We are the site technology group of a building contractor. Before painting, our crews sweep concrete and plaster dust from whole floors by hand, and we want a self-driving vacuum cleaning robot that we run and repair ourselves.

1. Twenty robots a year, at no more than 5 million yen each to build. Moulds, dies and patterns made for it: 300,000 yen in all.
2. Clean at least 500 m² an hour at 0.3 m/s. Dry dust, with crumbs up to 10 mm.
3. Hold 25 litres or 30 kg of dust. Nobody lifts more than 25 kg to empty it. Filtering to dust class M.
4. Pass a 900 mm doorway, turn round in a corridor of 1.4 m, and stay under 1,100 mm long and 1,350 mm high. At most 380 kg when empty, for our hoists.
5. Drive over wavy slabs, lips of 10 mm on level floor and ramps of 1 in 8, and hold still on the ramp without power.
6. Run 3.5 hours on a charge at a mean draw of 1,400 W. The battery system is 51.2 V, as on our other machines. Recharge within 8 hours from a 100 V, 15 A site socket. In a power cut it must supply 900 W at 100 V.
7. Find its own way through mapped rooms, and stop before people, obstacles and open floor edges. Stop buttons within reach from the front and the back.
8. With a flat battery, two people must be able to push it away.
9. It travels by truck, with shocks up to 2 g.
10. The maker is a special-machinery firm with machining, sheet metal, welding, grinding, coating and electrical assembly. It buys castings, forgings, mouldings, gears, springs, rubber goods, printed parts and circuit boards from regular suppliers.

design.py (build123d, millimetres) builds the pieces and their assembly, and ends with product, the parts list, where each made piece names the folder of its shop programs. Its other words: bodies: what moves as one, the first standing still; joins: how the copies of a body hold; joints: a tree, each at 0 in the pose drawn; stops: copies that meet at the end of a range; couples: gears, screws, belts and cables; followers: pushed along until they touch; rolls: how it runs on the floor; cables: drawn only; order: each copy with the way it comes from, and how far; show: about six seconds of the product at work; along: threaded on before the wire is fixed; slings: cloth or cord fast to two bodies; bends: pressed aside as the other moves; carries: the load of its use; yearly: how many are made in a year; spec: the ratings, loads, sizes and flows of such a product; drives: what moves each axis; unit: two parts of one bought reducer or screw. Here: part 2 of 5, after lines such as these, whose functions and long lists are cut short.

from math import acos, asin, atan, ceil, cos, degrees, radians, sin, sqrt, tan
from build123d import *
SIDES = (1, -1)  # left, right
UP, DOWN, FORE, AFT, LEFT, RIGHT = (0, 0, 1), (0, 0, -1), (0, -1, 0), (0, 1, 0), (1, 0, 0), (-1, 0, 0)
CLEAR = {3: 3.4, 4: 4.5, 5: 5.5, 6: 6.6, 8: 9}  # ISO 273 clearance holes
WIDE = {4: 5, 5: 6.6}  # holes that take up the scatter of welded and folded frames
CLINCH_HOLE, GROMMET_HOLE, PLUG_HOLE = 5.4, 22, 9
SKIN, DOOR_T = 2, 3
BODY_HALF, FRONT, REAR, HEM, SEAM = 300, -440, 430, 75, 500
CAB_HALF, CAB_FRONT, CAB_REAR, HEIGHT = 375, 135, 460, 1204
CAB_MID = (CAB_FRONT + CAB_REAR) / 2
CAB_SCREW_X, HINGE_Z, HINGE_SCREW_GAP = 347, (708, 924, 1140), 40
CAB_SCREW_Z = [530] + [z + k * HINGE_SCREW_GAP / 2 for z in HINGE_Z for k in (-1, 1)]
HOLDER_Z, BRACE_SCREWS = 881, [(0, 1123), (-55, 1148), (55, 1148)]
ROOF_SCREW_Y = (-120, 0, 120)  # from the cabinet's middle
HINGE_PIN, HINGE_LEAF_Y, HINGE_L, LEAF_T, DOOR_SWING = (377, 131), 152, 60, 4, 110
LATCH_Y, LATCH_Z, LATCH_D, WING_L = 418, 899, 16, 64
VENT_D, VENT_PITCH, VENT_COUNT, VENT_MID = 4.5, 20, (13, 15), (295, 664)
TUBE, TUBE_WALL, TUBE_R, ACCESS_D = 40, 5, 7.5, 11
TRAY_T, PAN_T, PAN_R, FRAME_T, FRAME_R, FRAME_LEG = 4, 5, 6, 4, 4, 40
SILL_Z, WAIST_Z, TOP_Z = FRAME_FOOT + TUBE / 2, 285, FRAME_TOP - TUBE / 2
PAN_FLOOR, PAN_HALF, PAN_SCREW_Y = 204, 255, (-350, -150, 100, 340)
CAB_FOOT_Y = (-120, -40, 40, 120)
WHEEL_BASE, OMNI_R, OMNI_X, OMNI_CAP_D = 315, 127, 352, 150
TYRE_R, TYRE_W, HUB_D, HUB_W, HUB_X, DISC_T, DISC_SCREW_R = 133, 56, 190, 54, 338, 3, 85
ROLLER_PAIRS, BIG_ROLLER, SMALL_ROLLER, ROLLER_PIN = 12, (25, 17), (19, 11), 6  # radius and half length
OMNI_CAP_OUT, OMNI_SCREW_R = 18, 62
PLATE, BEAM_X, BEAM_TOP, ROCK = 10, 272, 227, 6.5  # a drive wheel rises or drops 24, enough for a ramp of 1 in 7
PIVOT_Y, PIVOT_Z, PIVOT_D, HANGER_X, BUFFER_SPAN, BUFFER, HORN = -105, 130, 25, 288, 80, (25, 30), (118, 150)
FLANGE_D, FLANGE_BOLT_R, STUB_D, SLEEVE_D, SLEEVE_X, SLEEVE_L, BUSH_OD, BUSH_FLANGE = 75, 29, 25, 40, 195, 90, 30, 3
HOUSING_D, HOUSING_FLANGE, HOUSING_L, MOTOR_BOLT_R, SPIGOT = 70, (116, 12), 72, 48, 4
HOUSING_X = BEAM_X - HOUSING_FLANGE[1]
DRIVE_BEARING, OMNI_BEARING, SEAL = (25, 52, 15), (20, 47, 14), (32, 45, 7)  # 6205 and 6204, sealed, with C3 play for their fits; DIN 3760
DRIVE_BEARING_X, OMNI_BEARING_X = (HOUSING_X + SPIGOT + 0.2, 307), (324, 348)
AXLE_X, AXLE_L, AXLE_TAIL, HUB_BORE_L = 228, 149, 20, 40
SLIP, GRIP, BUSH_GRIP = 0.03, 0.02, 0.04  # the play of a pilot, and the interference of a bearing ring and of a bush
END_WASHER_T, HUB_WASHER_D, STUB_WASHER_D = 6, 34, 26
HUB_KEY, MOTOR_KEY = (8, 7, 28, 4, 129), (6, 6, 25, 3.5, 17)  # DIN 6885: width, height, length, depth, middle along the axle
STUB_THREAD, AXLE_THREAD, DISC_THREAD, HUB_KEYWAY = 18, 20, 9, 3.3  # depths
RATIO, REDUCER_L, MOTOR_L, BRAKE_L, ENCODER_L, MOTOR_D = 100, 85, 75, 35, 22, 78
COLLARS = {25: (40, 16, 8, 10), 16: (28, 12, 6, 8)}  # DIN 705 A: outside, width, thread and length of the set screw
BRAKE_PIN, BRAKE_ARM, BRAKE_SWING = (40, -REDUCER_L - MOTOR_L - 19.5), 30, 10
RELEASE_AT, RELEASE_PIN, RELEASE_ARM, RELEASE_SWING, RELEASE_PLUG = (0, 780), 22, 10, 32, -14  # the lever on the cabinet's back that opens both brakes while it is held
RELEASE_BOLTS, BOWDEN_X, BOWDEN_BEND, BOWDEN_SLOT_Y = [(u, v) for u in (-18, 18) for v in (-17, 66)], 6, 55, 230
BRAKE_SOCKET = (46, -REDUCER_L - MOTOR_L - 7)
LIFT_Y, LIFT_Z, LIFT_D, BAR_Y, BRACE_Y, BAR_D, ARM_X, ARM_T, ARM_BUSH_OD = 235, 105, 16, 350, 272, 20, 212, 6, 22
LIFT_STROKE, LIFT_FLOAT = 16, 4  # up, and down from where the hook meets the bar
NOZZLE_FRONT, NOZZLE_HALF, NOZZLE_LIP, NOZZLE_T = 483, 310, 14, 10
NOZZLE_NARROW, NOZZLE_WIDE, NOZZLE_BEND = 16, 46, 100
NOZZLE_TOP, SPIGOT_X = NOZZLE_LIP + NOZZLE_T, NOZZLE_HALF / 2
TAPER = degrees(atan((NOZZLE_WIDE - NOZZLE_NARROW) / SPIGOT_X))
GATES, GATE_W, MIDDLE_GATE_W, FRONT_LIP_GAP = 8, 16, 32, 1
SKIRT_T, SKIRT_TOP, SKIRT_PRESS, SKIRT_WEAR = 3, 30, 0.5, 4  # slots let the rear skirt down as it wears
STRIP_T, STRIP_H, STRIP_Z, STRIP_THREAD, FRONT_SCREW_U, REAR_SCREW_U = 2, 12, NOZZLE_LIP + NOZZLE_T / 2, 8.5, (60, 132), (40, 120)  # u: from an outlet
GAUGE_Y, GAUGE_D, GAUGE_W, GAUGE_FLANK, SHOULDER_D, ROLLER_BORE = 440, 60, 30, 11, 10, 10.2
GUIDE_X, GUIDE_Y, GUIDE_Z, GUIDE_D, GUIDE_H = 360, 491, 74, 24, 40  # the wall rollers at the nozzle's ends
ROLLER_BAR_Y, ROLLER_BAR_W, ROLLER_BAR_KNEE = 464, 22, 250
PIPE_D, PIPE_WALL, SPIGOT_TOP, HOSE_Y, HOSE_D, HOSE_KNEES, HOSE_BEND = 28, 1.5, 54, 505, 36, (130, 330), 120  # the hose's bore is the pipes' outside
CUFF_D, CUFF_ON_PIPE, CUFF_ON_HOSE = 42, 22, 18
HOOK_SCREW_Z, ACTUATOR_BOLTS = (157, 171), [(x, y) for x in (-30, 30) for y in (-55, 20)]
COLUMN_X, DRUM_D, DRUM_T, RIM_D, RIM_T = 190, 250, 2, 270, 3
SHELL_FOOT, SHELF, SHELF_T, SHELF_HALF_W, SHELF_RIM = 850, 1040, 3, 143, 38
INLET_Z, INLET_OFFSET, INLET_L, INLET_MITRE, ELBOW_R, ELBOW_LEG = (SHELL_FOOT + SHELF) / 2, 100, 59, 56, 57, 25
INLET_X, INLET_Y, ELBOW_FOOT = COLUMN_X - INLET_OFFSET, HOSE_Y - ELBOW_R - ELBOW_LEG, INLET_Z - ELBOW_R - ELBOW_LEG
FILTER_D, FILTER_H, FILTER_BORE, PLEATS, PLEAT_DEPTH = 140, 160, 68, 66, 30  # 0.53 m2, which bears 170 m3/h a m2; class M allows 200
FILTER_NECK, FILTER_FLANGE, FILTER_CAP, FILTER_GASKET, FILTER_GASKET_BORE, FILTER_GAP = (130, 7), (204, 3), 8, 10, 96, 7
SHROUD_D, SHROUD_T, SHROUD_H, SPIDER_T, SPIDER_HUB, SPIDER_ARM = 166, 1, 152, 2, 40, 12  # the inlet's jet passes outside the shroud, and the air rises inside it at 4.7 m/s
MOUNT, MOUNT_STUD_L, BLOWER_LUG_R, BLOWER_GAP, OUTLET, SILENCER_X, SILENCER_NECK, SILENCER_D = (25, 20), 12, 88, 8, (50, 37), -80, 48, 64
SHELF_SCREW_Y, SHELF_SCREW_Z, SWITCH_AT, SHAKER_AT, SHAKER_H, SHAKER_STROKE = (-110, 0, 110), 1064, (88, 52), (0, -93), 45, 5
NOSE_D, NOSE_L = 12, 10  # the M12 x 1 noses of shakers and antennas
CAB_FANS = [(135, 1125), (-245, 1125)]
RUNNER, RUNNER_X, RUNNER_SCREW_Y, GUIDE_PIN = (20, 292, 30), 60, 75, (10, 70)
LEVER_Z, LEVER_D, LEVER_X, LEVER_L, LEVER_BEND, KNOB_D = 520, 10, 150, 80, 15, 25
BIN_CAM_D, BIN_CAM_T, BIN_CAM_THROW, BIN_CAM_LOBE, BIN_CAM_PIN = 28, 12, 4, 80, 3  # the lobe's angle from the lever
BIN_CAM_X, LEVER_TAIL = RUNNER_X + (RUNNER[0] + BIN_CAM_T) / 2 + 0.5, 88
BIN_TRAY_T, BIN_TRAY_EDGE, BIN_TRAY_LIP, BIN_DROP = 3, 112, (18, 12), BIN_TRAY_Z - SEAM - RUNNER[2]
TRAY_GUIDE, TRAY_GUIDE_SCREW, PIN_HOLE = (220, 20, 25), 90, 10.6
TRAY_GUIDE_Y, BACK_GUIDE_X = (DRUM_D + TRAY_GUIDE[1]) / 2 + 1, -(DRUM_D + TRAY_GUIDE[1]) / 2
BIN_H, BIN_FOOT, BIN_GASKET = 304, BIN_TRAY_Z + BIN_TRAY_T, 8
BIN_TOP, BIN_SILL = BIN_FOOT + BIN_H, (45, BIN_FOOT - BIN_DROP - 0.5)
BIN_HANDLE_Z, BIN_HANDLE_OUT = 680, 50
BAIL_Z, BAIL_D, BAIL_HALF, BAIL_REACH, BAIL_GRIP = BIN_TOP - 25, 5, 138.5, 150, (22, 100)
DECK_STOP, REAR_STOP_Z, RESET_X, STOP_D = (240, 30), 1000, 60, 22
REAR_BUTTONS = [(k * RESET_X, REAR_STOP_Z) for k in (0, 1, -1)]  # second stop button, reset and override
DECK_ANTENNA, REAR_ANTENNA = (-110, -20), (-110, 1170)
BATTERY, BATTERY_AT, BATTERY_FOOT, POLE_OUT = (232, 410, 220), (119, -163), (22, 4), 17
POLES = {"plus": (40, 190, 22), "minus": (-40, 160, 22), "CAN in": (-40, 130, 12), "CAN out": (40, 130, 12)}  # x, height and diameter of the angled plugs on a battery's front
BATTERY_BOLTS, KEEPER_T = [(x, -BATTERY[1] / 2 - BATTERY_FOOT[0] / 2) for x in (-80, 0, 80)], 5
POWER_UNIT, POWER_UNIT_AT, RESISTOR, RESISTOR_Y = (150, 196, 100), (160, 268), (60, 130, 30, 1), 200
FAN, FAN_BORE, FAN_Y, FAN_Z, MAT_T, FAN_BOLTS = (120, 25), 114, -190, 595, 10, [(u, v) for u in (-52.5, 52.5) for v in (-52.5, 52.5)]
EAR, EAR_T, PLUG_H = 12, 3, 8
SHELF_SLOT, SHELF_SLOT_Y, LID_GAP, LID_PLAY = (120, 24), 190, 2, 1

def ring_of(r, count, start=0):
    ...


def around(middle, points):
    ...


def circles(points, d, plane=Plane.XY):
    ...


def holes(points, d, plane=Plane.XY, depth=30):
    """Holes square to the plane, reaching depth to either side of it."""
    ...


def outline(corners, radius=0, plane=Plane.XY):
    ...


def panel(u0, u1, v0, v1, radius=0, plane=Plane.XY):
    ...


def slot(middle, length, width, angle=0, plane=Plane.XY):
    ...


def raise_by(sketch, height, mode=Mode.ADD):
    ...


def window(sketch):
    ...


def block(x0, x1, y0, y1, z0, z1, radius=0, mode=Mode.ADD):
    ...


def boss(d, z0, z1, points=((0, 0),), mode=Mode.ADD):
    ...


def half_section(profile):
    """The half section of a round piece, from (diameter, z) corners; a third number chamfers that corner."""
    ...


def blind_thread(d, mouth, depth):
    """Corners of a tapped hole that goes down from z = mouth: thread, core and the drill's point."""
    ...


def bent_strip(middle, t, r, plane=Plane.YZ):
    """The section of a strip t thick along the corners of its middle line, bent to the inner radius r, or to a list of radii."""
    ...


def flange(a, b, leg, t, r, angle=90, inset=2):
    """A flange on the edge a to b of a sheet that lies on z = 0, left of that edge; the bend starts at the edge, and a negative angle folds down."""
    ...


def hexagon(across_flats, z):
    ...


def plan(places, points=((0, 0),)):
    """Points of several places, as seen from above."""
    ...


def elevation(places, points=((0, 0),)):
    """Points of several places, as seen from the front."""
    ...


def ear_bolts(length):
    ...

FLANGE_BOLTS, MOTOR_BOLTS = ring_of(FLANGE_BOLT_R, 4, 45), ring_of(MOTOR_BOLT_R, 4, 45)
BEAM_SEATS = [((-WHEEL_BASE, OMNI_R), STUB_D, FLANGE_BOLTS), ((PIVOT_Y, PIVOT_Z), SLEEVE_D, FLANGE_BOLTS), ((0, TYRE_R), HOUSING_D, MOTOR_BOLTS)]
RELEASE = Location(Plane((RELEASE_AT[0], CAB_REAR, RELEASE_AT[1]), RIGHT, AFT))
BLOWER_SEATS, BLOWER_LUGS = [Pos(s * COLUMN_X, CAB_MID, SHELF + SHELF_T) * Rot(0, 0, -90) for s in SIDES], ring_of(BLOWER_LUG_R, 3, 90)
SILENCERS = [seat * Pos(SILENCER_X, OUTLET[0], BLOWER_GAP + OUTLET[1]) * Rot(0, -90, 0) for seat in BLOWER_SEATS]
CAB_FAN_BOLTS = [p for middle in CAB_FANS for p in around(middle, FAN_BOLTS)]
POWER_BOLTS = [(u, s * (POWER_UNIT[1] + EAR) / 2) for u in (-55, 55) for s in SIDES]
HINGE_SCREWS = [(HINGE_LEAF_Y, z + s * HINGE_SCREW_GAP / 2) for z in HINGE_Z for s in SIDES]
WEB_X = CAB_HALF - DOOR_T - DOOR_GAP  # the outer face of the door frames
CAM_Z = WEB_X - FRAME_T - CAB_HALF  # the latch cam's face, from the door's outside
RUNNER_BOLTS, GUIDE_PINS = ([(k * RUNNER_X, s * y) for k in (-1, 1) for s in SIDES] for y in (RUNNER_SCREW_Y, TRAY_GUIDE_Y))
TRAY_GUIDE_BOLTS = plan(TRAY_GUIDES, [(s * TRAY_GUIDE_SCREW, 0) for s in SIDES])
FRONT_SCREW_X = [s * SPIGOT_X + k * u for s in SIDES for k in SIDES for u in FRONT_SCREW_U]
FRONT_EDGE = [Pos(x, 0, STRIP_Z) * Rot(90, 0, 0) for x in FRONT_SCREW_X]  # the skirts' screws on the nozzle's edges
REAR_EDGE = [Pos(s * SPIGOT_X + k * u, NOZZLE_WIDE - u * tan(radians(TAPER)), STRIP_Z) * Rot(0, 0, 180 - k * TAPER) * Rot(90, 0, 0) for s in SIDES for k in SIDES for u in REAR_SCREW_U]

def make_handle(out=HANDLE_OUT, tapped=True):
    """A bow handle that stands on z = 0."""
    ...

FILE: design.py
def make_cabinet_back():
    half = CAB_HALF - DOOR_T - 1
    with BuildPart() as plate:
        raise_by(panel(-half, half, SEAM, HEIGHT - SKIN, 2), SKIN)
        holes([(s * CAB_SCREW_X, z) for s in SIDES for z in CAB_SCREW_Z] + BRACE_SCREWS, WIDE[4])
        holes(REAR_BUTTONS, STOP_D + 0.3)
        holes(elevation([RELEASE], RELEASE_BOLTS), CLINCH_HOLE)
        holes(elevation([RELEASE], [(0, RELEASE_PLUG)]), PLUG_HOLE)
        holes(elevation([RELEASE], [(0, RELEASE_ARM)]), 24)  # for the brakes' cables
        holes(elevation(SILENCERS), SILENCER_D + 6)  # the exhaust goes straight outside
        holes(CAB_FANS, FAN_BORE)  # cool air for the blowers' motors, which leaves by the doors
        holes(CAB_FAN_BOLTS, CLEAR[4])
        holes([REAR_ANTENNA], NOSE_D + 0.3)
        for s in SIDES:
            window(panel(s * (INLET_X - PIPE_D / 2 - 3), s * (INLET_X + PIPE_D / 2 + 3), ELBOW_FOOT - 4, INLET_Z + PIPE_D / 2 + 4, 6))  # for the elbow
    return plate.part


def make_roof():
    with BuildPart() as roof:
        raise_by(panel(-CAB_HALF, CAB_HALF, CAB_FRONT - CAB_MID, CAB_REAR - CAB_MID, 2), SKIN)
        holes([(k * CAB_SCREW_X, v) for k in (1, 0, -1) for v in ROOF_SCREW_Y], WIDE[4])
    return roof.part


def make_roof_brace():
    """Under the roof, between the cabinet's front and back"""
    half, top = CAB_MID - CAB_FRONT - SKIN - FRAME_T / 2, HEIGHT - SKIN
    with BuildPart() as brace:
        extrude(bent_strip([(-half, -92), (-half, -FRAME_T / 2), (half, -FRAME_T / 2), (half, -92)], FRAME_T, FRAME_R), 70, both=True)
        holes([(x, z - top) for x, z in BRACE_SCREWS], 4, Plane.XZ, half + FRAME_T)
        holes([(0, v) for v in ROOF_SCREW_Y], 4)
    return brace.part


def make_door_frame():
    """The cabinet's end wall, with an opening for bin and filter and one to the blower's plug; the blower comes out through the roof"""
    bend, half, top, opening = FRAME_T + FRAME_R, CAB_MID - CAB_FRONT - SKIN, HEIGHT - SKIN, RIM_D / 2 + 3
    corners = [(bend - half, SEAM + bend), (half - bend, SEAM + bend), (half - bend, top - bend), (bend - half, top - bend)]
    row, (sill, sill_z) = WEB_X - CAB_SCREW_X, BIN_SILL  # the bin slides over the sill, and the lever lies beside it
    side = [(sill, sill_z), (sill + 10, SEAM + 18), (opening, SEAM + 18), (opening, 755), (opening + 6, 765), (opening + 6, SHELL_FOOT), (opening, SHELL_FOOT + 10), (opening, SHELF - 5)]
    with BuildPart() as frame:
        raise_by(outline(corners), FRAME_T)
        for k in range(4):
            flange(corners[k], corners[(k + 1) % 4], FRAME_LEG - 6, FRAME_T, FRAME_R)
        window(outline(side + [(-v, z) for v, z in side[::-1]], 8))
        window(panel(-opening, opening, SHELF + SHELF_RIM + 5, top - 20, 8))
        holes([(s * (y - CAB_MID), z) for s in SIDES for y, z in HINGE_SCREWS], CLEAR[4])
        holes([(v, SHELF_SCREW_Z) for v in SHELF_SCREW_Y], CLEAR[6])
        holes([(z, row) for z in CAB_SCREW_Z], 4, Plane.YZ, half + 1)
        holes([(v, row) for v in ROOF_SCREW_Y], 4, Plane.XZ.offset(-top), bend)
        holes([(v, row) for v in CAB_FOOT_Y], WIDE[4], Plane.XZ.offset(-SEAM), bend)
    return frame.part


def make_door():
    with BuildPart() as door:
        with BuildSketch():
            add(panel(CAB_FRONT + SKIN + 1, CAB_REAR, SEAM + 1, HEIGHT - SKIN - 1, 2))
            with Locations(VENT_MID):
                with GridLocations(VENT_PITCH, VENT_PITCH, *VENT_COUNT):
                    Circle(VENT_D / 2, mode=Mode.SUBTRACT)
        extrude(amount=DOOR_T)
        holes(HINGE_SCREWS, WIDE[4])
        holes([(LATCH_Y, LATCH_Z)], LATCH_D + 0.3)
    return door.part


def make_frame_leaf():
    """The standing half of a corner hinge about z, with the pin."""
    u, half, third = WEB_X - HINGE_PIN[0], HINGE_L / 2, HINGE_L / 6
    with BuildPart() as leaf:
        block(u, u + LEAF_T, -2, 29, -half, half)
        for z0, z1 in ((-half, -third - 0.2), (third + 0.2, half)):
            block(u, 0, -2, 2, z0, z1)
            boss(9, z0, z1)
        boss(4, -half, half)
        holes([(HINGE_LEAF_Y - HINGE_PIN[1], s * HINGE_SCREW_GAP / 2) for s in SIDES], 4, Plane.YZ)
    return leaf.part


def make_door_leaf():
    u, half, third = CAB_HALF - DOOR_T - HINGE_PIN[0], HINGE_L / 2, HINGE_L / 6
    with BuildPart() as leaf:
        block(u - LEAF_T, u, 4, 29, -half, half)
        raise_by(outline([(0, 0), (0, 4), (u, 6.5), (u - LEAF_T, 6.5), (u - LEAF_T, 4), (-3, 0)], plane=Plane.XY.offset(-third)), 2 * third)
        boss(9, -third, third)
        holes([(0, 0)], 4.1, depth=half)
        holes([(HINGE_LEAF_Y - HINGE_PIN[1], s * HINGE_SCREW_GAP / 2) for s in SIDES], 4, Plane.YZ)
    return leaf.part


def make_latch_body():
    with BuildPart() as body:
        revolve(half_section([(11.1, -11.8), (LATCH_D, -11.8), (LATCH_D, 0), (26, 0), (26, 4, 1), (11.1, 4)]), Axis.Z)
    return body.part


def make_latch_wing():
    with BuildPart() as wing:
        revolve(half_section([(0, CAM_Z), (11, CAM_Z), (11, 4.1), (20, 4.1), (20, 9, 1), (0, 9)]), Axis.Z)
        block(-4, 4, -4, 4, CAM_Z - FRAME_T + 0.3, CAM_Z, 1.5)
        extrude(panel(-WING_L / 2, WING_L / 2, 7, 19, 4, Plane.XZ), 4, both=True)
        holes([(0, 0)], 5, Plane.XY.offset(CAM_Z), 9)
    return wing.part


def make_latch_cam():
    """Its bevelled edges ride up behind the door frame and draw the door onto its buffers"""
    with BuildPart() as cam:
        raise_by(panel(-9, 9, -9, 30, 6), FRAME_T)
        for s in SIDES:
            extrude(outline([(s * 3, FRAME_T), (s * 9, FRAME_T - 2), (s * 9, FRAME_T)], plane=Plane.XZ.offset(-30)), 20, dir=FORE, mode=Mode.SUBTRACT)
        window(panel(-4.1, 4.1, -4.1, 4.1, 0.5))
    return cam.part


# Running gear

def make_rocking_beam():
    """After the buffers have cushioned it, one of its two horns comes to lie flat under the waist rail."""
    front, foot, top, rock = -WHEEL_BASE - 45, OMNI_R - 45, BEAM_TOP, radians(ROCK)
    horn = [(HORN[0] - 8, top), *[(u, PIVOT_Z + (WAIST_Z - TUBE / 2 - PIVOT_Z - u * sin(rock)) / cos(rock)) for u in HORN]]
    back = [(PIVOT_Y + u, z) for u, z in horn[::-1]] + [(PIVOT_Y - u, z) for u, z in horn]
    with BuildPart() as beam:
        raise_by(outline([(front, foot), (52, foot), (52, top - 40), *back, (front, OMNI_R + 40)], 5), PLATE)
        window(outline([(-260, foot + 28), (-160, foot + 28), (-160, top - 30), (-215, top - 30), (-260, top - 50)], 12))
        for middle, bore, bolts in BEAM_SEATS:
            holes([middle], bore)
            holes(around(middle, bolts), 8)
    return beam.part


def make_pivot_sleeve():
    seat, d = BEAM_X - SLEEVE_X, SLEEVE_D - SLIP
    with BuildPart() as sleeve:
        revolve(half_section([(BUSH_OD, 0, 0.5), (SLEEVE_D, 0, 0.5), (SLEEVE_D, seat - PLATE), (FLANGE_D, seat - PLATE, 0.5), (FLANGE_D, seat, 0.5), (d, seat), (d, SLEEVE_L, 1), (BUSH_OD, SLEEVE_L, 0.5)]), Axis.Z)
        holes(FLANGE_BOLTS, CLEAR[8], Plane.XY.offset(seat))
    return sleeve.part


def make_bush(bore, outside, length):
    """ISO 2795, with its flange on z = 0."""
    with BuildPart() as bush:
        revolve(half_section([(bore, -length, 0.3), (outside + BUSH_GRIP, -length, 0.5), (outside + BUSH_GRIP, 0), (outside + 7, 0), (outside + 7, BUSH_FLANGE - 0.2), (bore, BUSH_FLANGE - 0.2, 0.3)]), Axis.Z)
    return bush.part


def make_shaft(d, half):
    with BuildPart() as shaft:
        revolve(half_section([(0, -half), (d, -half, 1), (d, half, 1), (0, half)]), Axis.Z)
    return shaft.part


def make_pivot_shaft():
    return make_shaft(PIVOT_D - 0.05, HANGER_X + PLATE - 0.5)


def make_lift_shaft():
    return make_shaft(LIFT_D - 0.05, BEAM_X + PLATE + 1)


def make_collar(bore):
    outside, width, screw, _ = COLLARS[bore]
    with BuildPart() as collar:
        revolve(half_section([(bore, -width / 2, 0.5), (outside, -width / 2, 0.5), (outside, width / 2, 0.5), (bore, width / 2, 0.5)]), Axis.Z)
        holes([(0, 0)], screw, Plane.XZ.offset(-outside / 2), outside / 2)
    return collar.part


def make_stub_axle():
    start, pilot, journal = BEAM_X - PLATE, STUB_D - SLIP, OMNI_BEARING[0] - 0.01
    shoulder, end = OMNI_BEARING_X[0] - start, OMNI_BEARING_X[1] + OMNI_BEARING[2] - 0.5 - start
    with BuildPart() as stub:
        revolve(half_section([(0, 0), (FLANGE_D, 0, 0.5), (FLANGE_D, PLATE, 0.5), (pilot, PLATE), (pilot, shoulder, 0.5), (journal, shoulder), (journal, end, 1), *blind_thread(8, end, STUB_THREAD)]), Axis.Z)
        holes(FLANGE_BOLTS, CLEAR[8])
    return stub.part


def make_axle_housing():
    """The outer rings stand still under their load and are a push fit; the seal goes in from the wheel's side."""
    (flange_d, flange_t), bore, pilot = HOUSING_FLANGE, DRIVE_BEARING[1] + GRIP, HOUSING_D - SLIP
    shoulder = DRIVE_BEARING_X[1] + DRIVE_BEARING[2] - HOUSING_X
    with BuildPart() as housing:
        revolve(half_section([(bore, 0, 0.8), (flange_d, 0, 0.5), (flange_d, flange_t, 0.5), (pilot, flange_t), (pilot, HOUSING_L, 1), (SEAL[1], HOUSING_L, 0.8), (SEAL[1], shoulder, 0.5), (bore, shoulder)]), Axis.Z)
        holes(MOTOR_BOLTS, CLEAR[8])
    return housing.part


def make_drive_axle():
    d, width = DRIVE_BEARING[0] + GRIP / 2, DRIVE_BEARING[2]
    inner, outer = (x - AXLE_X for x in DRIVE_BEARING_X)
    tail, nose = AXLE_TAIL - SLIP, DRIVE_BEARING[0] - SLIP
    with BuildPart() as axle:
        revolve(half_section([(0, 0), (tail, 0, 1), (tail, inner), (d, inner, 0.8), (d, inner + width), (31, inner + width, 0.5), (31, outer, 0.5), (d, outer), (d, outer + width), (nose, outer + width + 1),
                              (nose, AXLE_L, 1), *blind_thread(10, AXLE_L, AXLE_THREAD)]), Axis.Z)
        for (key_w, _, key_l, depth, middle), seat in ((HUB_KEY, DRIVE_BEARING[0]), (MOTOR_KEY, AXLE_TAIL)):
            extrude(slot((0, middle), key_l, key_w, 90, Plane.YZ.offset(seat / 2 - depth)), depth + 1, mode=Mode.SUBTRACT)
    return axle.part


def make_key(width, height, length):
    with BuildPart() as key:
        extrude(slot((0, 0), length, width, 90, Plane.YZ), height)
    return key.part


def make_spacer(bore, outside, length):
    with BuildPart() as spacer:
        revolve(half_section([(bore, 0, 0.3), (outside, 0, 0.8), (outside, length, 0.8), (bore, length, 0.3)]), Axis.Z)
    return spacer.part


def make_seal_sleeve():
    return make_spacer(DRIVE_BEARING[0] + 0.1, SEAL[0], HUB_X - DRIVE_BEARING_X[1] - DRIVE_BEARING[2])


def make_bearing_spacer():
    return make_spacer(OMNI_BEARING[0] + 0.2, 26, OMNI_BEARING_X[1] - OMNI_BEARING_X[0] - OMNI_BEARING[2])


def make_hub_washer():
    return make_ring(11, HUB_WASHER_D, END_WASHER_T)


def make_stub_washer():
    with BuildPart() as washer:
        boss(STUB_WASHER_D, 0, END_WASHER_T)
        with Locations((0, 0, END_WASHER_T)):
            CounterSinkHole(CLEAR[8] / 2, 9, counter_sink_angle=90)
    return washer.part


def make_lip_seal():
    """As sold: larger than its seat, and with its lip inside the sleeve's diameter."""
    bore, outside, width = SEAL
    with BuildPart() as seal:
        revolve(half_section([(outside + 0.3, 0), (outside + 0.3, width), (bore + 1, width), (bore - 0.8, 2), (bore + 2, 1), (bore + 4, width - 2), (outside - 3, width - 2), (outside - 3, 0)]), Axis.Z)
    return seal.part


def make_reducer():
    """The gearmotor's parts are drawn from its flange, with the output toward +z."""
    with BuildPart() as case:
        block(-45, 45, -45, 45, -10, 0, 6)
        boss(MOTOR_D, -REDUCER_L, -10)
        boss(MOTOR_D + 2, -REDUCER_L, -REDUCER_L + 12)
        boss(DRIVE_BEARING[1] - GRIP, 0, SPIGOT)
        revolve(half_section([(0, SPIGOT), (45, SPIGOT), (45, 0), (35.1, 0), (35.1, -36), (62, -36), (62, -REDUCER_L + 8), (12.1, -REDUCER_L + 8), (12.1, -REDUCER_L), (0, -REDUCER_L)]), Axis.Z, mode=Mode.SUBTRACT)
        holes(MOTOR_BOLTS, CLEAR[8], depth=11)
    return case.part


def make_reducer_output():
    with BuildPart() as carrier:
        revolve(half_section([(AXLE_TAIL, 2, 0.5), (35, 2), (35, -36.1), (60, -36.1), (60, -REDUCER_L + 8.1), (17, -REDUCER_L + 8.1), (17, -48), (0, -48), (0, -34), (AXLE_TAIL, -34)]), Axis.Z)
        block(0, AXLE_TAIL / 2 + 2.8, -MOTOR_KEY[0] / 2, MOTOR_KEY[0] / 2, -34, 2, mode=Mode.SUBTRACT)
    return carrier.part


def make_drive_motor():
    front, back = -REDUCER_L, -REDUCER_L - MOTOR_L
    with BuildPart() as stator:
        boss(MOTOR_D, back, front)
        boss(MOTOR_D + 2, front - 10, front)
        block(-14, 14, 30, 48, back + 6, back + 38, 3)  # socket for power and encoder
        boss(41, back + 10, front - 10, mode=Mode.SUBTRACT)
        boss(12.1, back, front, mode=Mode.SUBTRACT)
    return stator.part


def make_drive_rotor():
    front, back = -REDUCER_L, -REDUCER_L - MOTOR_L
    with BuildPart() as rotor:
        boss(12, back - BRAKE_L - ENCODER_L + 6, front + 12)
        boss(16, front + 12, -50)  # sun pinion
        boss(40, back + 10.1, front - 10.1)
        boss(54, back - 14, back - 9)  # brake disc
        boss(36, back - BRAKE_L - 10, back - BRAKE_L - 8)  # code disc
    return rotor.part


def make_drive_brake():
    front, (y, z) = -REDUCER_L - MOTOR_L, BRAKE_PIN
    with BuildPart() as brake:
        revolve(half_section([(12.2, front), (72, front), (72, front - BRAKE_L, 2), (12.2, front - BRAKE_L), (12.2, front - 14.2), (56, front - 14.2), (56, front - 8.8), (12.2, front - 8.8)]), Axis.Z)
        for s in SIDES:
            block(s * 4.2, s * 7, 30, y + 4, z - 4, z + 4)  # the lever's fork
        extrude(circles([BRAKE_PIN], 3, Plane.YZ), 7, both=True)
        block(-6, 6, 30, BRAKE_SOCKET[0], BRAKE_SOCKET[1] - 5, BRAKE_SOCKET[1] + 5, 2)  # the coil's socket
        block(-6, 6, 26, y + BRAKE_ARM + 7, front - BRAKE_L, front - BRAKE_L + 4, 2)  # the abutment of the cable's sheath
        holes([(0, y + BRAKE_ARM)], 5.2, Plane.XY.offset(front - BRAKE_L), 5)
    return brake.part


def make_brake_lever():
    y, z = BRAKE_PIN
    with BuildPart() as lever:
        block(-4, 4, y - 3, y + BRAKE_ARM + 5, z - 2.5, z + 2.5, 2)
        holes([BRAKE_PIN], 3.1, Plane.YZ)
    return lever.part


def make_release_base():
    """Two sheaths end in it, and its switch holds the drives off while the brakes are open. The lever has no latch: let go, it springs back and the brakes close."""
    with BuildPart() as base:
        block(-24, 24, -26, 76, 0, 4, 4)
        for s in SIDES:
            block(s * 10.2, s * 13, -8, 22, 4, RELEASE_PIN + 8)
        extrude(circles([(0, RELEASE_PIN)], 6, Plane.YZ), 13, both=True)
        boss(9, -10, 0, [(s * BOWDEN_X, RELEASE_ARM) for s in SIDES])
        boss(8, -PLUG_H, 0, [(0, RELEASE_PLUG)])
        holes([(s * BOWDEN_X, RELEASE_ARM) for s in SIDES], 5.2, depth=10)
        holes(RELEASE_BOLTS, CLEAR[4])
    return base.part


def make_release_lever():
    with BuildPart() as lever:
        extrude(bent_strip([(0, RELEASE_PIN), (38, RELEASE_PIN), (68, 44), (130, 44)], 8, 10), 10, both=True)
        extrude(circles([(0, RELEASE_PIN)], 14, Plane.YZ), 10, both=True)
        holes([(0, RELEASE_PIN)], 6.1, Plane.YZ)
    return lever.part


def make_drive_encoder():
    front = -REDUCER_L - MOTOR_L - BRAKE_L
    with BuildPart() as encoder:
        revolve(half_section([(40, front), (50, front), (50, front - ENCODER_L, 3), (0, front - ENCODER_L), (0, front - ENCODER_L + 4), (40, front - ENCODER_L + 4)]), Axis.Z)
    return encoder.part


# Wheels

def make_wheel_hub():
    recess, bore = 2 * DISC_SCREW_R - 20, DRIVE_BEARING[0]
    with BuildPart() as hub:
        revolve(half_section([(bore, 0, 0.8), (HUB_D, 0, 1), (HUB_D, HUB_W, 1), (recess, HUB_W, 0.5), (recess, HUB_BORE_L), (bore, HUB_BORE_L, 0.5)]), Axis.Z)
        block(0, bore / 2 + HUB_KEYWAY, -HUB_KEY[0] / 2, HUB_KEY[0] / 2, 0, HUB_BORE_L, mode=Mode.SUBTRACT)  # keyway
        with Locations(*ring_of(DISC_SCREW_R, 4, 45)):
            add(make_tap_hole(3, HUB_W, DISC_THREAD), mode=Mode.SUBTRACT)
    return hub.part


def make_tap_hole(d, mouth, depth):
    with BuildPart() as hole:
        revolve(half_section([(0, mouth), *blind_thread(d, mouth, depth)]), Axis.Z)
    return hole.part


def make_hub_disc():
    with BuildPart() as disc:
        boss(HUB_D, 0, DISC_T)
        with Locations(*[(x, y, DISC_T) for x, y in ring_of(DISC_SCREW_R, 4, 45)]):
            CounterSinkHole(CLEAR[3] / 2, 3.4, counter_sink_angle=90)
    return disc.part


def make_tyre():
    half, rim = TYRE_W / 2, HUB_D / 2 - 2.5  # stretched onto the hub and bonded
    with BuildPart() as tyre:
        with BuildSketch(Plane.XZ) as section:
            Polygon((rim, 1 - half), (rim + 10, -half), (TYRE_R, -half), (TYRE_R, half), (rim + 10, half), (rim, half - 1), align=None)
            fillet(section.vertices().group_by(Axis.X)[-1], 18)
            with Locations((TYRE_R, -7), (TYRE_R, 7)):
                Rectangle(5, 3, mode=Mode.SUBTRACT)
        revolve(axis=Axis.Z)
    return tyre.part


def make_omni_fork():
    """One spoke, along x: it holds a small roller, and a large one's pin on one side."""
    small_r, half = OMNI_R - SMALL_ROLLER[0], SMALL_ROLLER[1] + 0.3
    root, yoke = OMNI_CAP_D / 2 - 2, small_r - SMALL_ROLLER[0] - 0.5
    side = [(root, 2.5), (yoke - 3, 2.5), (yoke - 3, half + 2.5), (small_r + 4, half + 2.5), (small_r + 4, half), (yoke, half)]
    with BuildPart() as fork:
        extrude(outline([(u, -v) for u, v in side] + side[::-1]), 4, both=True)
        extrude(circles([(small_r, 0)], ROLLER_PIN, Plane.XZ), half + 1, both=True)
        extrude(circles([(OMNI_R - BIG_ROLLER[0], 0)], ROLLER_PIN, Plane.XZ.rotated((0, 0, -180 / ROLLER_PAIRS))), 14, both=True)
    return fork.part


def make_omni_wheel():
    bore, width = OMNI_BEARING[1] - GRIP, OMNI_BEARING[2]
    inner, outer = (x - OMNI_X for x in OMNI_BEARING_X)
    with BuildPart() as wheel:
        revolve(half_section([(bore, inner, 0.5), (62, inner, 1), (62, -12), (OMNI_CAP_D, -12, 2), (OMNI_CAP_D, OMNI_CAP_OUT), (108, OMNI_CAP_OUT), (108, -4), (62, -4), (62, outer + width + 1),
                              (bore, outer + width + 1, 0.5), (bore, outer), (41, outer), (41, inner + width), (bore, inner + width)]), Axis.Z)
        with PolarLocations(0, ROLLER_PAIRS, 180 / ROLLER_PAIRS):
            add(make_omni_fork())
        holes(ring_of(OMNI_SCREW_R, 4, 45), 4, Plane.XY.offset(OMNI_CAP_OUT), 10)
    return wheel.part


def make_roller(radius, half, cup=0):
    """A barrel whose crown follows the wheel's rim; a large one is cupped at both ends, where its neighbours nest."""
    end, bore = radius - OMNI_R + sqrt(OMNI_R**2 - half**2), ROLLER_PIN / 2 + 0.05
    with BuildPart() as roller:
        with BuildSketch(Plane.XZ):
            with BuildLine():
                Polyline((end - 1, half), (bore, half), (bore, -half), (end - 1, -half), (end + 0.1, 1 - half))
                ThreePointArc((end + 0.1, 1 - half), (radius, 0), (end + 0.1, half - 1))
                Line((end + 0.1, half - 1), (end - 1, half))
            make_face()
            if cup:
                with Locations((0, half), (0, -half)):
                    Rectangle(2 * cup, 18, mode=Mode.SUBTRACT)
                with Locations((radius, half / 3), (radius, -half / 3)):
                    Rectangle(4, 1.5, mode=Mode.SUBTRACT)
        revolve(axis=Axis.Z)
    return roller.part


def make_omni_cap():
    with BuildPart() as cap:
        boss(OMNI_CAP_D, 0, SKIN)
        holes(ring_of(OMNI_SCREW_R, 4, 45), CLEAR[4])
    return cap.part


# The nozzle and its lift

def rear_edge(out=0):
    """The corners of a line that far behind the nozzle's rear edge; the front edge lies on y = 0."""
    return [(k * SPIGOT_X, (NOZZLE_WIDE if k % 2 else NOZZLE_NARROW) + out / cos(radians(TAPER))) for k in range(-2, 3)]


def make_nozzle_channel():
    """The roof of a low channel, whose walls are the two skirts. Its ends are open, and draw in the dirt from beside it."""
    with BuildPart() as channel:
        with BuildSketch(Plane.XY.offset(NOZZLE_LIP)) as roof:
            add(outline([(NOZZLE_HALF, 0), (-NOZZLE_HALF, 0), *rear_edge()][::-1]))
            fillet(roof.vertices().filter_by_position(Axis.X, -SPIGOT_X, SPIGOT_X), NOZZLE_BEND)
        raise_by(roof.sketch, NOZZLE_T)
        holes([(s * SPIGOT_X, HOSE_Y - NOZZLE_FRONT) for s in SIDES], PIPE_D - 2 * PIPE_WALL)
        with Locations(*FRONT_EDGE, *REAR_EDGE):
            add(make_tap_hole(4, 0, STRIP_THREAD), mode=Mode.SUBTRACT)
    return channel.part


def make_roller_bar():
    """It ties the arms together, and carries a wall roller on each tip; the tips lie inside the rollers."""
    tips, foot = [(s * GUIDE_X, GUIDE_Y) for s in SIDES], GUIDE_Z - NOZZLE_T
    with BuildPart() as bar:
        raise_by(bent_strip([tips[0], *[(s * ROLLER_BAR_KNEE, ROLLER_BAR_Y) for s in SIDES], tips[1]], ROLLER_BAR_W, 40, Plane.XY.offset(foot)), NOZZLE_T)
        boss(ROLLER_BAR_W, foot, GUIDE_Z, tips)
        holes(tips, 8, Plane.XY.offset(foot))
    return bar.part


def make_pipe(length, mitre=0):
    """Along z from 0; a mitre crosses the axis at the far end, with its point toward -x."""
    with BuildPart() as pipe:
        boss(PIPE_D, 0, length + PIPE_D * bool(mitre))
        holes([(0, 0)], PIPE_D - 2 * PIPE_WALL, depth=length + PIPE_D)
        if mitre:
            split(bisect_by=Plane((0, 0, length), z_dir=(tan(radians(mitre)), 0, 1)), keep=Keep.BOTTOM)
    return pipe.part


def make_nozzle_spigot():
    return make_pipe(SPIGOT_TOP - NOZZLE_TOP)


def make_nozzle_arm():
    front, back, neck, ledge = NOZZLE_FRONT + 4, NOZZLE_FRONT + 29, SKIRT_TOP + 6, GUIDE_Z - NOZZLE_T
    with BuildPart() as arm:
        raise_by(outline([(LIFT_Y - 22, LIFT_Z - 22), (BAR_Y + 20, LIFT_Z - 22), (GAUGE_Y - 12, GAUGE_D / 2 - 12), (GAUGE_Y + 12, GAUGE_D / 2 - 12), (GAUGE_Y + 30, neck), (front, neck), (front, NOZZLE_TOP),
                          (back, NOZZLE_TOP), (back, ledge - 12), (back - 12, ledge), (ROLLER_BAR_Y - 16, ledge), (BAR_Y + 30, LIFT_Z + 22), (LIFT_Y - 22, LIFT_Z + 22)], 3), ARM_T)
        holes([(LIFT_Y, LIFT_Z)], ARM_BUSH_OD)
        holes([(BAR_Y, LIFT_Z), (BRACE_Y, LIFT_Z)], BAR_D + 0.2)
        holes([(GAUGE_Y, GAUGE_D / 2)], 8)
    return arm.part


def make_lift_bar():
    """The hook lifts by the rear one; the front one braces the arms beside their bushes."""
    with BuildPart() as bar:
        extrude(circles([(0, 0)], BAR_D), ARM_X + ARM_T + 4, both=True)
    return bar.part


def make_front_skirt():
    """Its lip stands clear of the floor, so that the air scours the dust from under it; its gates let the coarse dirt in."""
    gates = [((2 * k + 1 - GATES) * NOZZLE_HALF / GATES, GATE_W) for k in range(GATES)] + [(0, MIDDLE_GATE_W)]
    with BuildPart() as skirt:
        raise_by(panel(-NOZZLE_HALF, NOZZLE_HALF, FRONT_LIP_GAP, SKIRT_TOP, 1), SKIRT_T)
        holes([(x, STRIP_Z) for x in FRONT_SCREW_X], CLEAR[4])
        for x, width in gates:
            window(panel(x - width / 2, x + width / 2, -5, NOZZLE_LIP, 2))
    return skirt.part


def rear_band(out, t, z0, z1):
    """A band t thick that follows the nozzle's rear edge, that far behind it."""
    raise_by(bent_strip(rear_edge(out + t / 2), t, [NOZZLE_BEND + out, NOZZLE_BEND - out - t, NOZZLE_BEND + out], Plane.XY.offset(z0)), z1 - z0)


def make_rear_skirt():
    """It wipes the floor, and its two vees gather the dirt under the outlets."""
    with BuildPart() as skirt:
        rear_band(0, SKIRT_T, -SKIRT_PRESS, SKIRT_TOP)
        for place in REAR_EDGE:
            window(slot((0, SKIRT_WEAR / 2), CLEAR[4] + SKIRT_WEAR, CLEAR[4], 90, Plane(place)))
    return skirt.part


def make_skirt_strip():
    with BuildPart() as strip:
        raise_by(panel(-NOZZLE_HALF, NOZZLE_HALF, NOZZLE_LIP, NOZZLE_LIP + STRIP_H, 2), STRIP_T)
        holes([(x, STRIP_Z) for x in FRONT_SCREW_X], CLEAR[4])
    return strip.part


def make_rear_strip():
    with BuildPart() as strip:
        rear_band(SKIRT_T, STRIP_T, NOZZLE_LIP, NOZZLE_LIP + STRIP_H)
        for place in REAR_EDGE:
            holes([(0, 0)], CLEAR[4], Plane(place))
    return strip.part


def make_plain_roller(d, width, flank=2):
    with BuildPart() as roller:
        revolve(half_section([(ROLLER_BORE, 0), (d, 0, flank), (d, width - 0.6, flank), (ROLLER_BORE, width - 0.6)]), Axis.Z)
    return roller.part


def make_gauge_roller():
    """Its coned flanks climb an edge sideways when the robot spins."""
    return make_plain_roller(GAUGE_D, GAUGE_W, GAUGE_FLANK)


def make_wall_roller():
    return make_plain_roller(GUIDE_D, GUIDE_H)


def make_shoulder_screw(length):
    """ISO 7379, with its shoulder on z = 0."""
    with BuildPart() as screw:
        revolve(half_section([(0, -13), (8, -13, 0.8), (8, 0), (SHOULDER_D, 0), (SHOULDER_D, length), (16, length), (16, length + 7, 0.5), (0, length + 7)]), Axis.Z)
        raise_by(hexagon(5, length + 3), 4, Mode.SUBTRACT)
    return screw.part


def make_actuator():
    with BuildPart() as case:
        block(-40, 40, -66, 30, 0, 6, 6)
        boss(36, 6, 110)
        boss(38, 30, 110, [(0, -40)])  # motor
        block(-21, 21, -61, 21, 110, 135, 18)  # gears and potentiometer
        boss(12, 135, 135 + PLUG_H, [(0, -40)])
        holes([(0, 0)], 20.1, depth=70)
        holes(ACTUATOR_BOLTS, CLEAR[5], depth=7)
    return case.part


def make_actuator_rod():
    foot = HOOK_SCREW_Z[0] - 8 - PAN_FLOOR
    with BuildPart() as rod:
        boss(20, foot, 70 - LIFT_STROKE)
        block(-ARM_T / 2, 11, -11, 11, foot, HOOK_SCREW_Z[1] + 8 - PAN_FLOOR, mode=Mode.SUBTRACT)
        holes([(0, z - PAN_FLOOR) for z in HOOK_SCREW_Z], 6, Plane.YZ)
    return rod.part

def make_lift_hook():
    """It picks the lift bar up from below, and leaves the nozzle free to ride upward."""
    toe, roof, top = LIFT_Z - BAR_D / 2, LIFT_Z + BAR_D / 2 + LIFT_STROKE + LIFT_FLOAT + 8, HOOK_SCREW_Z[1] + 8
    with BuildPart() as hook:
        raise_by(outline([(-31, toe - 16), (14, toe - 16), (14, toe), (-15, toe), (-15, roof), (10, roof), (10, top), (-10, top), (-10, roof + 22), (-31, roof + 8)], 3), ARM_T)
        holes([(0, z) for z in HOOK_SCREW_Z], CLEAR[6])
    return hook.part


def make_hose():
    """From the nozzle's spigot up the robot's back to the elbow, which lies toward -x."""
    shift = INLET_X - SPIGOT_X
    with BuildPart() as hose:
        with BuildLine(Plane.XZ) as way:
            FilletPolyline((0, SPIGOT_TOP), (0, HOSE_KNEES[0]), (shift, HOSE_KNEES[1]), (shift, ELBOW_FOOT), radius=HOSE_BEND)
        with BuildSketch(Plane.XY.offset(SPIGOT_TOP)):
            Circle(HOSE_D / 2)
            Circle(PIPE_D / 2, mode=Mode.SUBTRACT)
        sweep(path=way.line)
    return hose.part


def make_hose_cuff():
    """The pipe's end lies on z = 0, and the hose is cemented in above it."""
    bore = HOSE_D + 0.2
    with BuildPart() as cuff:
        revolve(half_section([(PIPE_D, -CUFF_ON_PIPE, 2), (CUFF_D, -CUFF_ON_PIPE, 1), (CUFF_D, CUFF_ON_HOSE, 1), (bore, CUFF_ON_HOSE), (bore, 0), (PIPE_D, 0)]), Axis.Z)
    return cuff.part


def make_band_clamp(d):
    with BuildPart() as band:
        boss(d + 1.6, 0, 12)
        block(d / 2, d / 2 + 9, -11, 11, 0, 12, 3)
        holes([(0, 0)], d)
    return band.part


# The vacuum columns

def make_bin_shell():
    """Both shells are rolled, with the welded seam toward -x."""
    return make_ring(DRUM_D - 2 * DRUM_T, DRUM_D, BIN_H)


def inlet_opening():
    """The corners (angle from +x, height) of the egg-shaped opening through which a shell takes its inlet."""
    return [(degrees(acos((INLET_OFFSET + u) / (DRUM_D / 2 - DRUM_T * (u > 0)))), INLET_Z - SHELL_FOOT + v) for u, v in ring_of(PIPE_D / 2 + 0.3, 24, 7.5)]


def make_filter_shell():
    """The inlet comes from +y along its +x side; the left shell stands on its head."""
    facing, corners = Plane.YZ.rotated((0, 0, 30)), inlet_opening()
    with BuildPart() as shell:
        add(make_ring(DRUM_D - 2 * DRUM_T, DRUM_D, SHELF - SHELL_FOOT))
        loft([outline([(r * tan(radians(angle - 30)), z) for angle, z in corners], plane=facing.offset(r)) for r in (100, 140)], ruled=True, mode=Mode.SUBTRACT)
    return shell.part


def make_ring(bore, outside, height):
    with BuildPart() as ring:
        boss(outside, 0, height)
        holes([(0, 0)], bore, depth=height)
    return ring.part


def make_rim():
    return make_ring(DRUM_D + 0.2, RIM_D, RIM_T)


def make_bin_gasket():
    return make_ring(DRUM_D - 2 * DRUM_T, RIM_D, BIN_GASKET)  # squeezed to 5


def make_blower_gasket():
    return make_ring(90, 130, BLOWER_GAP + 4)  # squeezed by a third


def make_filter_gasket():
    return make_ring(FILTER_GASKET_BORE, FILTER_NECK[0], FILTER_GASKET)  # squeezed by a third; the cartridge rocks on it when it is rapped


def make_bin_bottom():
    """Flush with the shell's lower edge."""
    with BuildPart() as bottom:
        boss(DRUM_D - 2 * DRUM_T - 0.2, 0, RIM_T)
    return bottom.part


def make_bin_handle():
    return make_handle(BIN_HANDLE_OUT, tapped=False)


def make_bail():
    """It turns about y, and swings up clear of the rim."""
    grip_d, grip_l = BAIL_GRIP
    side = [(0, DRUM_D / 2 + 2), (0, BAIL_HALF), (70, BAIL_HALF), (BAIL_REACH, grip_l / 2 + 12)]
    with BuildPart() as bail:
        with BuildLine() as wire:
            FilletPolyline(*[(u, -v) for u, v in side], *side[::-1], radius=[4, 25, 25, 25, 25, 4])
        sweep(circles([(0, 0)], BAIL_D, Plane.XZ.offset(side[0][1])), wire.line)
        extrude(circles([(BAIL_REACH, 0)], grip_d, Plane.XZ), grip_l / 2, both=True)
    return bail.part


def make_bail_ear():
    """On the drum's +y side; its back follows the drum."""
    with BuildPart() as ear:
        extrude(panel(-12, 12, -14, 10, 4, Plane.XZ.offset(2 - DRUM_D / 2)), 10, dir=AFT)
        holes([(0, 0)], DRUM_D)
        holes([(0, 0)], BAIL_D + 0.3, Plane.XZ.offset(-DRUM_D / 2))
    return ear.part


def make_bin_runner():
    """The lowered tray lies on it, and the lever turns in it."""
    width, length, height = RUNNER
    with BuildPart() as runner:
        block(-width / 2, width / 2, -length / 2, length / 2, 0, height)
        holes([(0, LEVER_Z - SEAM)], LEVER_D + 0.2, Plane.YZ)
        holes([(0, s * TRAY_GUIDE_Y) for s in SIDES], GUIDE_PIN[0])
        with Locations(*[(0, s * RUNNER_SCREW_Y, height) for s in SIDES]):
            CounterSinkHole(CLEAR[5] / 2, 5.7, counter_sink_angle=90)
    return runner.part


def make_bin_lever():
    """Its shaft lies along z, with the column's axis at 0, and its arm along x."""
    with BuildPart() as lever:
        with BuildLine(Plane.XZ) as rod:
            FilletPolyline((0, -LEVER_TAIL), (0, LEVER_X), (LEVER_L + 4, LEVER_X), radius=LEVER_BEND)
        sweep(circles([(0, 0)], LEVER_D, Plane.XY.offset(-LEVER_TAIL)), rod.line)
        holes([(0, s * BIN_CAM_X) for s in SIDES], BIN_CAM_PIN, Plane.YZ)
    return lever.part


def make_lever_knob():
    """It is bonded on with epoxy."""
    with BuildPart() as knob:
        Sphere(KNOB_D / 2)
        split(bisect_by=Plane.XY.offset(-10))
        boss(LEVER_D + 0.2, -10, 4, mode=Mode.SUBTRACT)
    return knob.part


def make_bin_cam():
    with BuildPart() as cam:
        boss(BIN_CAM_D, -BIN_CAM_T / 2, BIN_CAM_T / 2, ring_of(BIN_CAM_THROW, 1, BIN_CAM_LOBE))
        holes([(0, 0)], LEVER_D + 0.1)
        holes([(0, 0)], BIN_CAM_PIN, Plane.YZ)
    return cam.part


def make_bin_tray():
    """Its lip, toward the door, leads the bin on."""
    (lip, slope), middle, half = BIN_TRAY_LIP, BIN_TRAY_T / 2, RUNNER[1] / 2
    line = [(BACK_GUIDE_X - TRAY_GUIDE[1] / 2, middle), (BIN_TRAY_EDGE, middle), (BIN_TRAY_EDGE + lip * cos(radians(slope)), middle - lip * sin(radians(slope)))]
    with BuildPart() as tray:
        extrude(bent_strip(line, BIN_TRAY_T, BIN_TRAY_T + 1, Plane.XZ), half, both=True)
        holes(GUIDE_PINS, PIN_HOLE)
        holes(TRAY_GUIDE_BOLTS, 5)
    return tray.part


def make_tray_guide():
    """Two lead the bin in and slide on the pins; the third stops it under the gasket."""
    length, width, height = TRAY_GUIDE
    with BuildPart() as guide:
        block(-length / 2, length / 2, -width / 2, width / 2, 0, height)
        holes([(s * RUNNER_X, 0) for s in SIDES], PIN_HOLE)
        holes([(s * TRAY_GUIDE_SCREW, 0) for s in SIDES], CLEAR[5])
    return guide.part


def make_filter_plate():
    """Its rear flange is folded down, under the silencers."""
    r = SHELF_T + 1
    x, y = WEB_X - FRAME_T - SHELF_T - r, SHELF_HALF_W - SHELF_T - r
    corners, seats = [(-x, -y), (x, -y), (x, y), (-x, y)], [Pos(0, -CAB_MID) * seat for seat in BLOWER_SEATS]
    with BuildPart() as plate:
        raise_by(outline(corners), SHELF_T)
        for k, (leg, angle) in enumerate(((SHELF_RIM, 90), (SHELF_RIM, 90), (25, -90), (SHELF_RIM, 90))):
            flange(corners[k], corners[(k + 1) % 4], leg, SHELF_T, r, angle)
        holes(plan(seats, ring_of(28, 6)), 22)
        holes(plan(seats), 8)
        holes(plan(seats, [*BLOWER_LUGS, SWITCH_AT]), CLEAR[6])
        holes(plan(seats, [SHAKER_AT]), NOSE_D + 0.3)
        window(slot((0, SHELF_SLOT_Y - CAB_MID), *SHELF_SLOT))
        holes([(v, SHELF_SCREW_Z - SHELF) for v in SHELF_SCREW_Y], CLEAR[6], Plane.YZ, WEB_X)
    return plate.part


def make_inlet():
    """It opens along the shell's wall with its whole bore, so that the grit whirls down into the bin."""
    return make_pipe(INLET_L, INLET_MITRE)


def make_elbow():
    reach = ELBOW_R + ELBOW_LEG
    with BuildPart() as elbow:
        with BuildLine(Plane.YZ) as way:
            FilletPolyline((0, 0), (reach, 0), (reach, -reach), radius=ELBOW_R)
        with BuildSketch(Plane.XZ):
            Circle(PIPE_D / 2)
            Circle(PIPE_D / 2 - PIPE_WALL, mode=Mode.SUBTRACT)
        sweep(path=way.line)
    return elbow.part


def make_filter():
    r, (neck_d, neck), (flange_d, flange_t) = FILTER_D / 2 - 2, FILTER_NECK, FILTER_FLANGE
    pleats = [p for pair in zip(ring_of(r, PLEATS), ring_of(r - PLEAT_DEPTH, PLEATS, 180 / PLEATS)) for p in pair]
    with BuildPart() as cartridge:
        raise_by(outline(pleats, plane=Plane.XY.offset(-FILTER_H)), FILTER_H - neck)
        boss(neck_d, -neck, 0)
        boss(flange_d, -neck - flange_t, -neck)
        boss(SHROUD_D - 2 * SHROUD_T - 1, -neck - flange_t - FILTER_CAP, -neck - flange_t)  # its upper cap centres the shroud
        boss(FILTER_D, -FILTER_H, FILTER_CAP - FILTER_H)
        holes([(0, 0)], FILTER_BORE, depth=FILTER_H - FILTER_CAP)
        holes([(0, 0)], 8.5, depth=FILTER_H)
    return cartridge.part


def make_filter_shroud():
    """It keeps the whirling grit off the pleats; the dust that is rapped off them falls out of its open foot."""
    return make_ring(SHROUD_D - 2 * SHROUD_T, SHROUD_D, SHROUD_H)


def make_shroud_spider():
    """Welded into the shroud's foot; the cartridge's wing nut clamps it."""
    r = SHROUD_D / 2 - SHROUD_T - 0.1
    with BuildPart() as spider:
        with BuildSketch():
            Circle(SPIDER_HUB / 2)
            with PolarLocations(SHROUD_D / 4, 3):
                Rectangle(SHROUD_D / 2, SPIDER_ARM)
            Circle(r, mode=Mode.INTERSECT)
        extrude(amount=SPIDER_T)
        holes([(0, 0)], CLEAR[8])
    return spider.part


def make_blower():
    """A bypass vacuum motor with its eye on z = 0 and a tangential outlet toward -x."""
    outlet, lug = Plane((0, *OUTLET), z_dir=RIGHT), MOUNT[1] - BLOWER_GAP
    with BuildPart() as case:
        revolve(half_section([(0, 0), (145, 0, 4), (145, 62, 4), (92, 62), (92, 118), (80, 122), (80, 134, 3), (0, 134)]), Axis.Z)
        extrude(circles([(0, 0)], 42, outlet), 95)
        with PolarLocations(BLOWER_LUG_R - 5, 3, 90):
            with Locations((0, 0, lug + 2)):
                Box(30, 22, 4)
        block(-10, 10, -54, 54, 93, 107, 2)  # sockets
        revolve(half_section([(0, 0), (48, 0), (48, 5), (139, 5), (139, 57), (10.1, 57), (10.1, 66), (41, 66), (41, 114), (10.1, 114), (10.1, 126), (0, 126)]), Axis.Z, mode=Mode.SUBTRACT)
        extrude(circles([(0, 0)], 36, outlet), 95, mode=Mode.SUBTRACT)
        holes(BLOWER_LUGS, CLEAR[6], Plane.XY.offset(lug), 5)
    return case.part


def make_impeller():
    with BuildPart() as rotor:
        boss(10, 20, 125)
        boss(40, 66.1, 113.9)
        boss(124, 20, 22)
        with PolarLocations(42, 9):
            with Locations((0, 0, 14)):
                Box(40, 1.5, 12, rotation=(0, 0, 35))
    return rotor.part


def make_silencer():
    with BuildPart() as silencer:
        revolve(half_section([(42, 0), (SILENCER_NECK, 0), (SILENCER_NECK, 18), (SILENCER_D, 22), (SILENCER_D, 125, 4), (36, 125), (36, 15), (42, 15)]), Axis.Z)
    return silencer.part


def make_rubber_mount(d, height, tapped=True):
    """A bobbin with an M6 stud below z = 0."""
    with BuildPart() as mount:
        boss(d, 0, height)
        boss(6, -MOUNT_STUD_L, 0)
        if tapped:
            holes([(0, 0)], 6, Plane.XY.offset(height), 10)
    return mount.part


def make_shaker():
    """A sealed solenoid; while the blowers pause, it raps the cartridge's flange."""
    with BuildPart() as shaker:
        revolve(half_section([(6.1, -NOSE_L), (NOSE_D, -NOSE_L), (NOSE_D, 0), (30, 0, 0.5), (30, SHAKER_H, 1), (10, SHAKER_H), (10, SHAKER_H + PLUG_H), (0, SHAKER_H + PLUG_H),
                              (0, 40), (14.1, 40), (14.1, 5), (6.1, 5)]), Axis.Z)
    return shaker.part


def make_shaker_plunger():
    tip = SHAKER_STROKE - SHELF_T - FILTER_GAP - FILTER_NECK[1]
    with BuildPart() as plunger:
        revolve(half_section([(0, tip), (6, tip, 1), (6, 6 + SHAKER_STROKE), (14, 6 + SHAKER_STROKE), (14, 40), (0, 40)]), Axis.Z)
    return plunger.part


def make_vacuum_switch():
    """It closes when the bin's vacuum is too weak (filter clogged, bin open) or too strong (hose plugged)."""
    with BuildPart() as switch:
        revolve(half_section([(0, -MOUNT_STUD_L), (6, -MOUNT_STUD_L), (6, 0), (14, 0), (14, 30), (28, 32), (28, 52, 2), (10, 52), (10, 60), (0, 60)]), Axis.Z)
        raise_by(hexagon(17, 0), 7)
    return switch.part


# Supply and controls

def make_battery():
    """Its plugs and its screws lie right behind the front plate."""
    (width, length, height), (foot, foot_t), front = BATTERY, BATTERY_FOOT, Plane.XZ.offset(BATTERY[1] / 2)
    with BuildPart() as battery:
        block(-width / 2, width / 2, -length / 2, length / 2, 0, height, 8)
        chamfer(battery.edges().group_by(Axis.Z)[-1], 4)
        block(-100, 100, -length / 2 - foot, length / 2 + foot, 0, foot_t, 6)
        window(panel(-55, 55, 60, 90, 10, front))  # grip
        for x, z, d in POLES.values():
            extrude(circles([(x, z)], d, front), POLE_OUT + d / 2, dir=FORE)
        holes(BATTERY_BOLTS, WIDE[5], depth=foot_t + 1)
    return battery.part


def sockets(length, count):
    """In one row, or in two if there are over twelve."""
    rows = (12, -12) if count > 12 else (0,)
    each_row = ceil(count / len(rows))
    return [(x, (k - (each_row - 1) / 2) * (length - 10) / each_row) for k in range(each_row) for x in rows][:count]


def make_module(width, length, height, count, bolts=None, d=4):
    """A cased unit with an ear at each end, keyed sockets on top and, if it is wide, cooling fins."""
    spots = sockets(length, count)
    half = min(6, length // len({y for _, y in spots}) // 2 - 1)
    with BuildPart() as unit:
        block(-width / 2, width / 2, -length / 2, length / 2, 0, height, 3)
        block(-width / 2, width / 2, -length / 2 - EAR, length / 2 + EAR, 0, EAR_T, 3)
        for x in range(spots[0][0] + 20, int(width / 2) - 3, 12):
            for s in SIDES:
                block(s * x - 3, s * x + 3, -length / 2, length / 2, height - 12, height, mode=Mode.SUBTRACT)
        for x, y in spots:
            block(x - 11, x + 11, y - half, y + half, height, height + PLUG_H, 2)
        holes(bolts or ear_bolts(length), CLEAR[d], depth=EAR_T + 1)
    return unit.part


def make_power_unit(count):
    return make_module(*POWER_UNIT, count, POWER_BOLTS, 5)
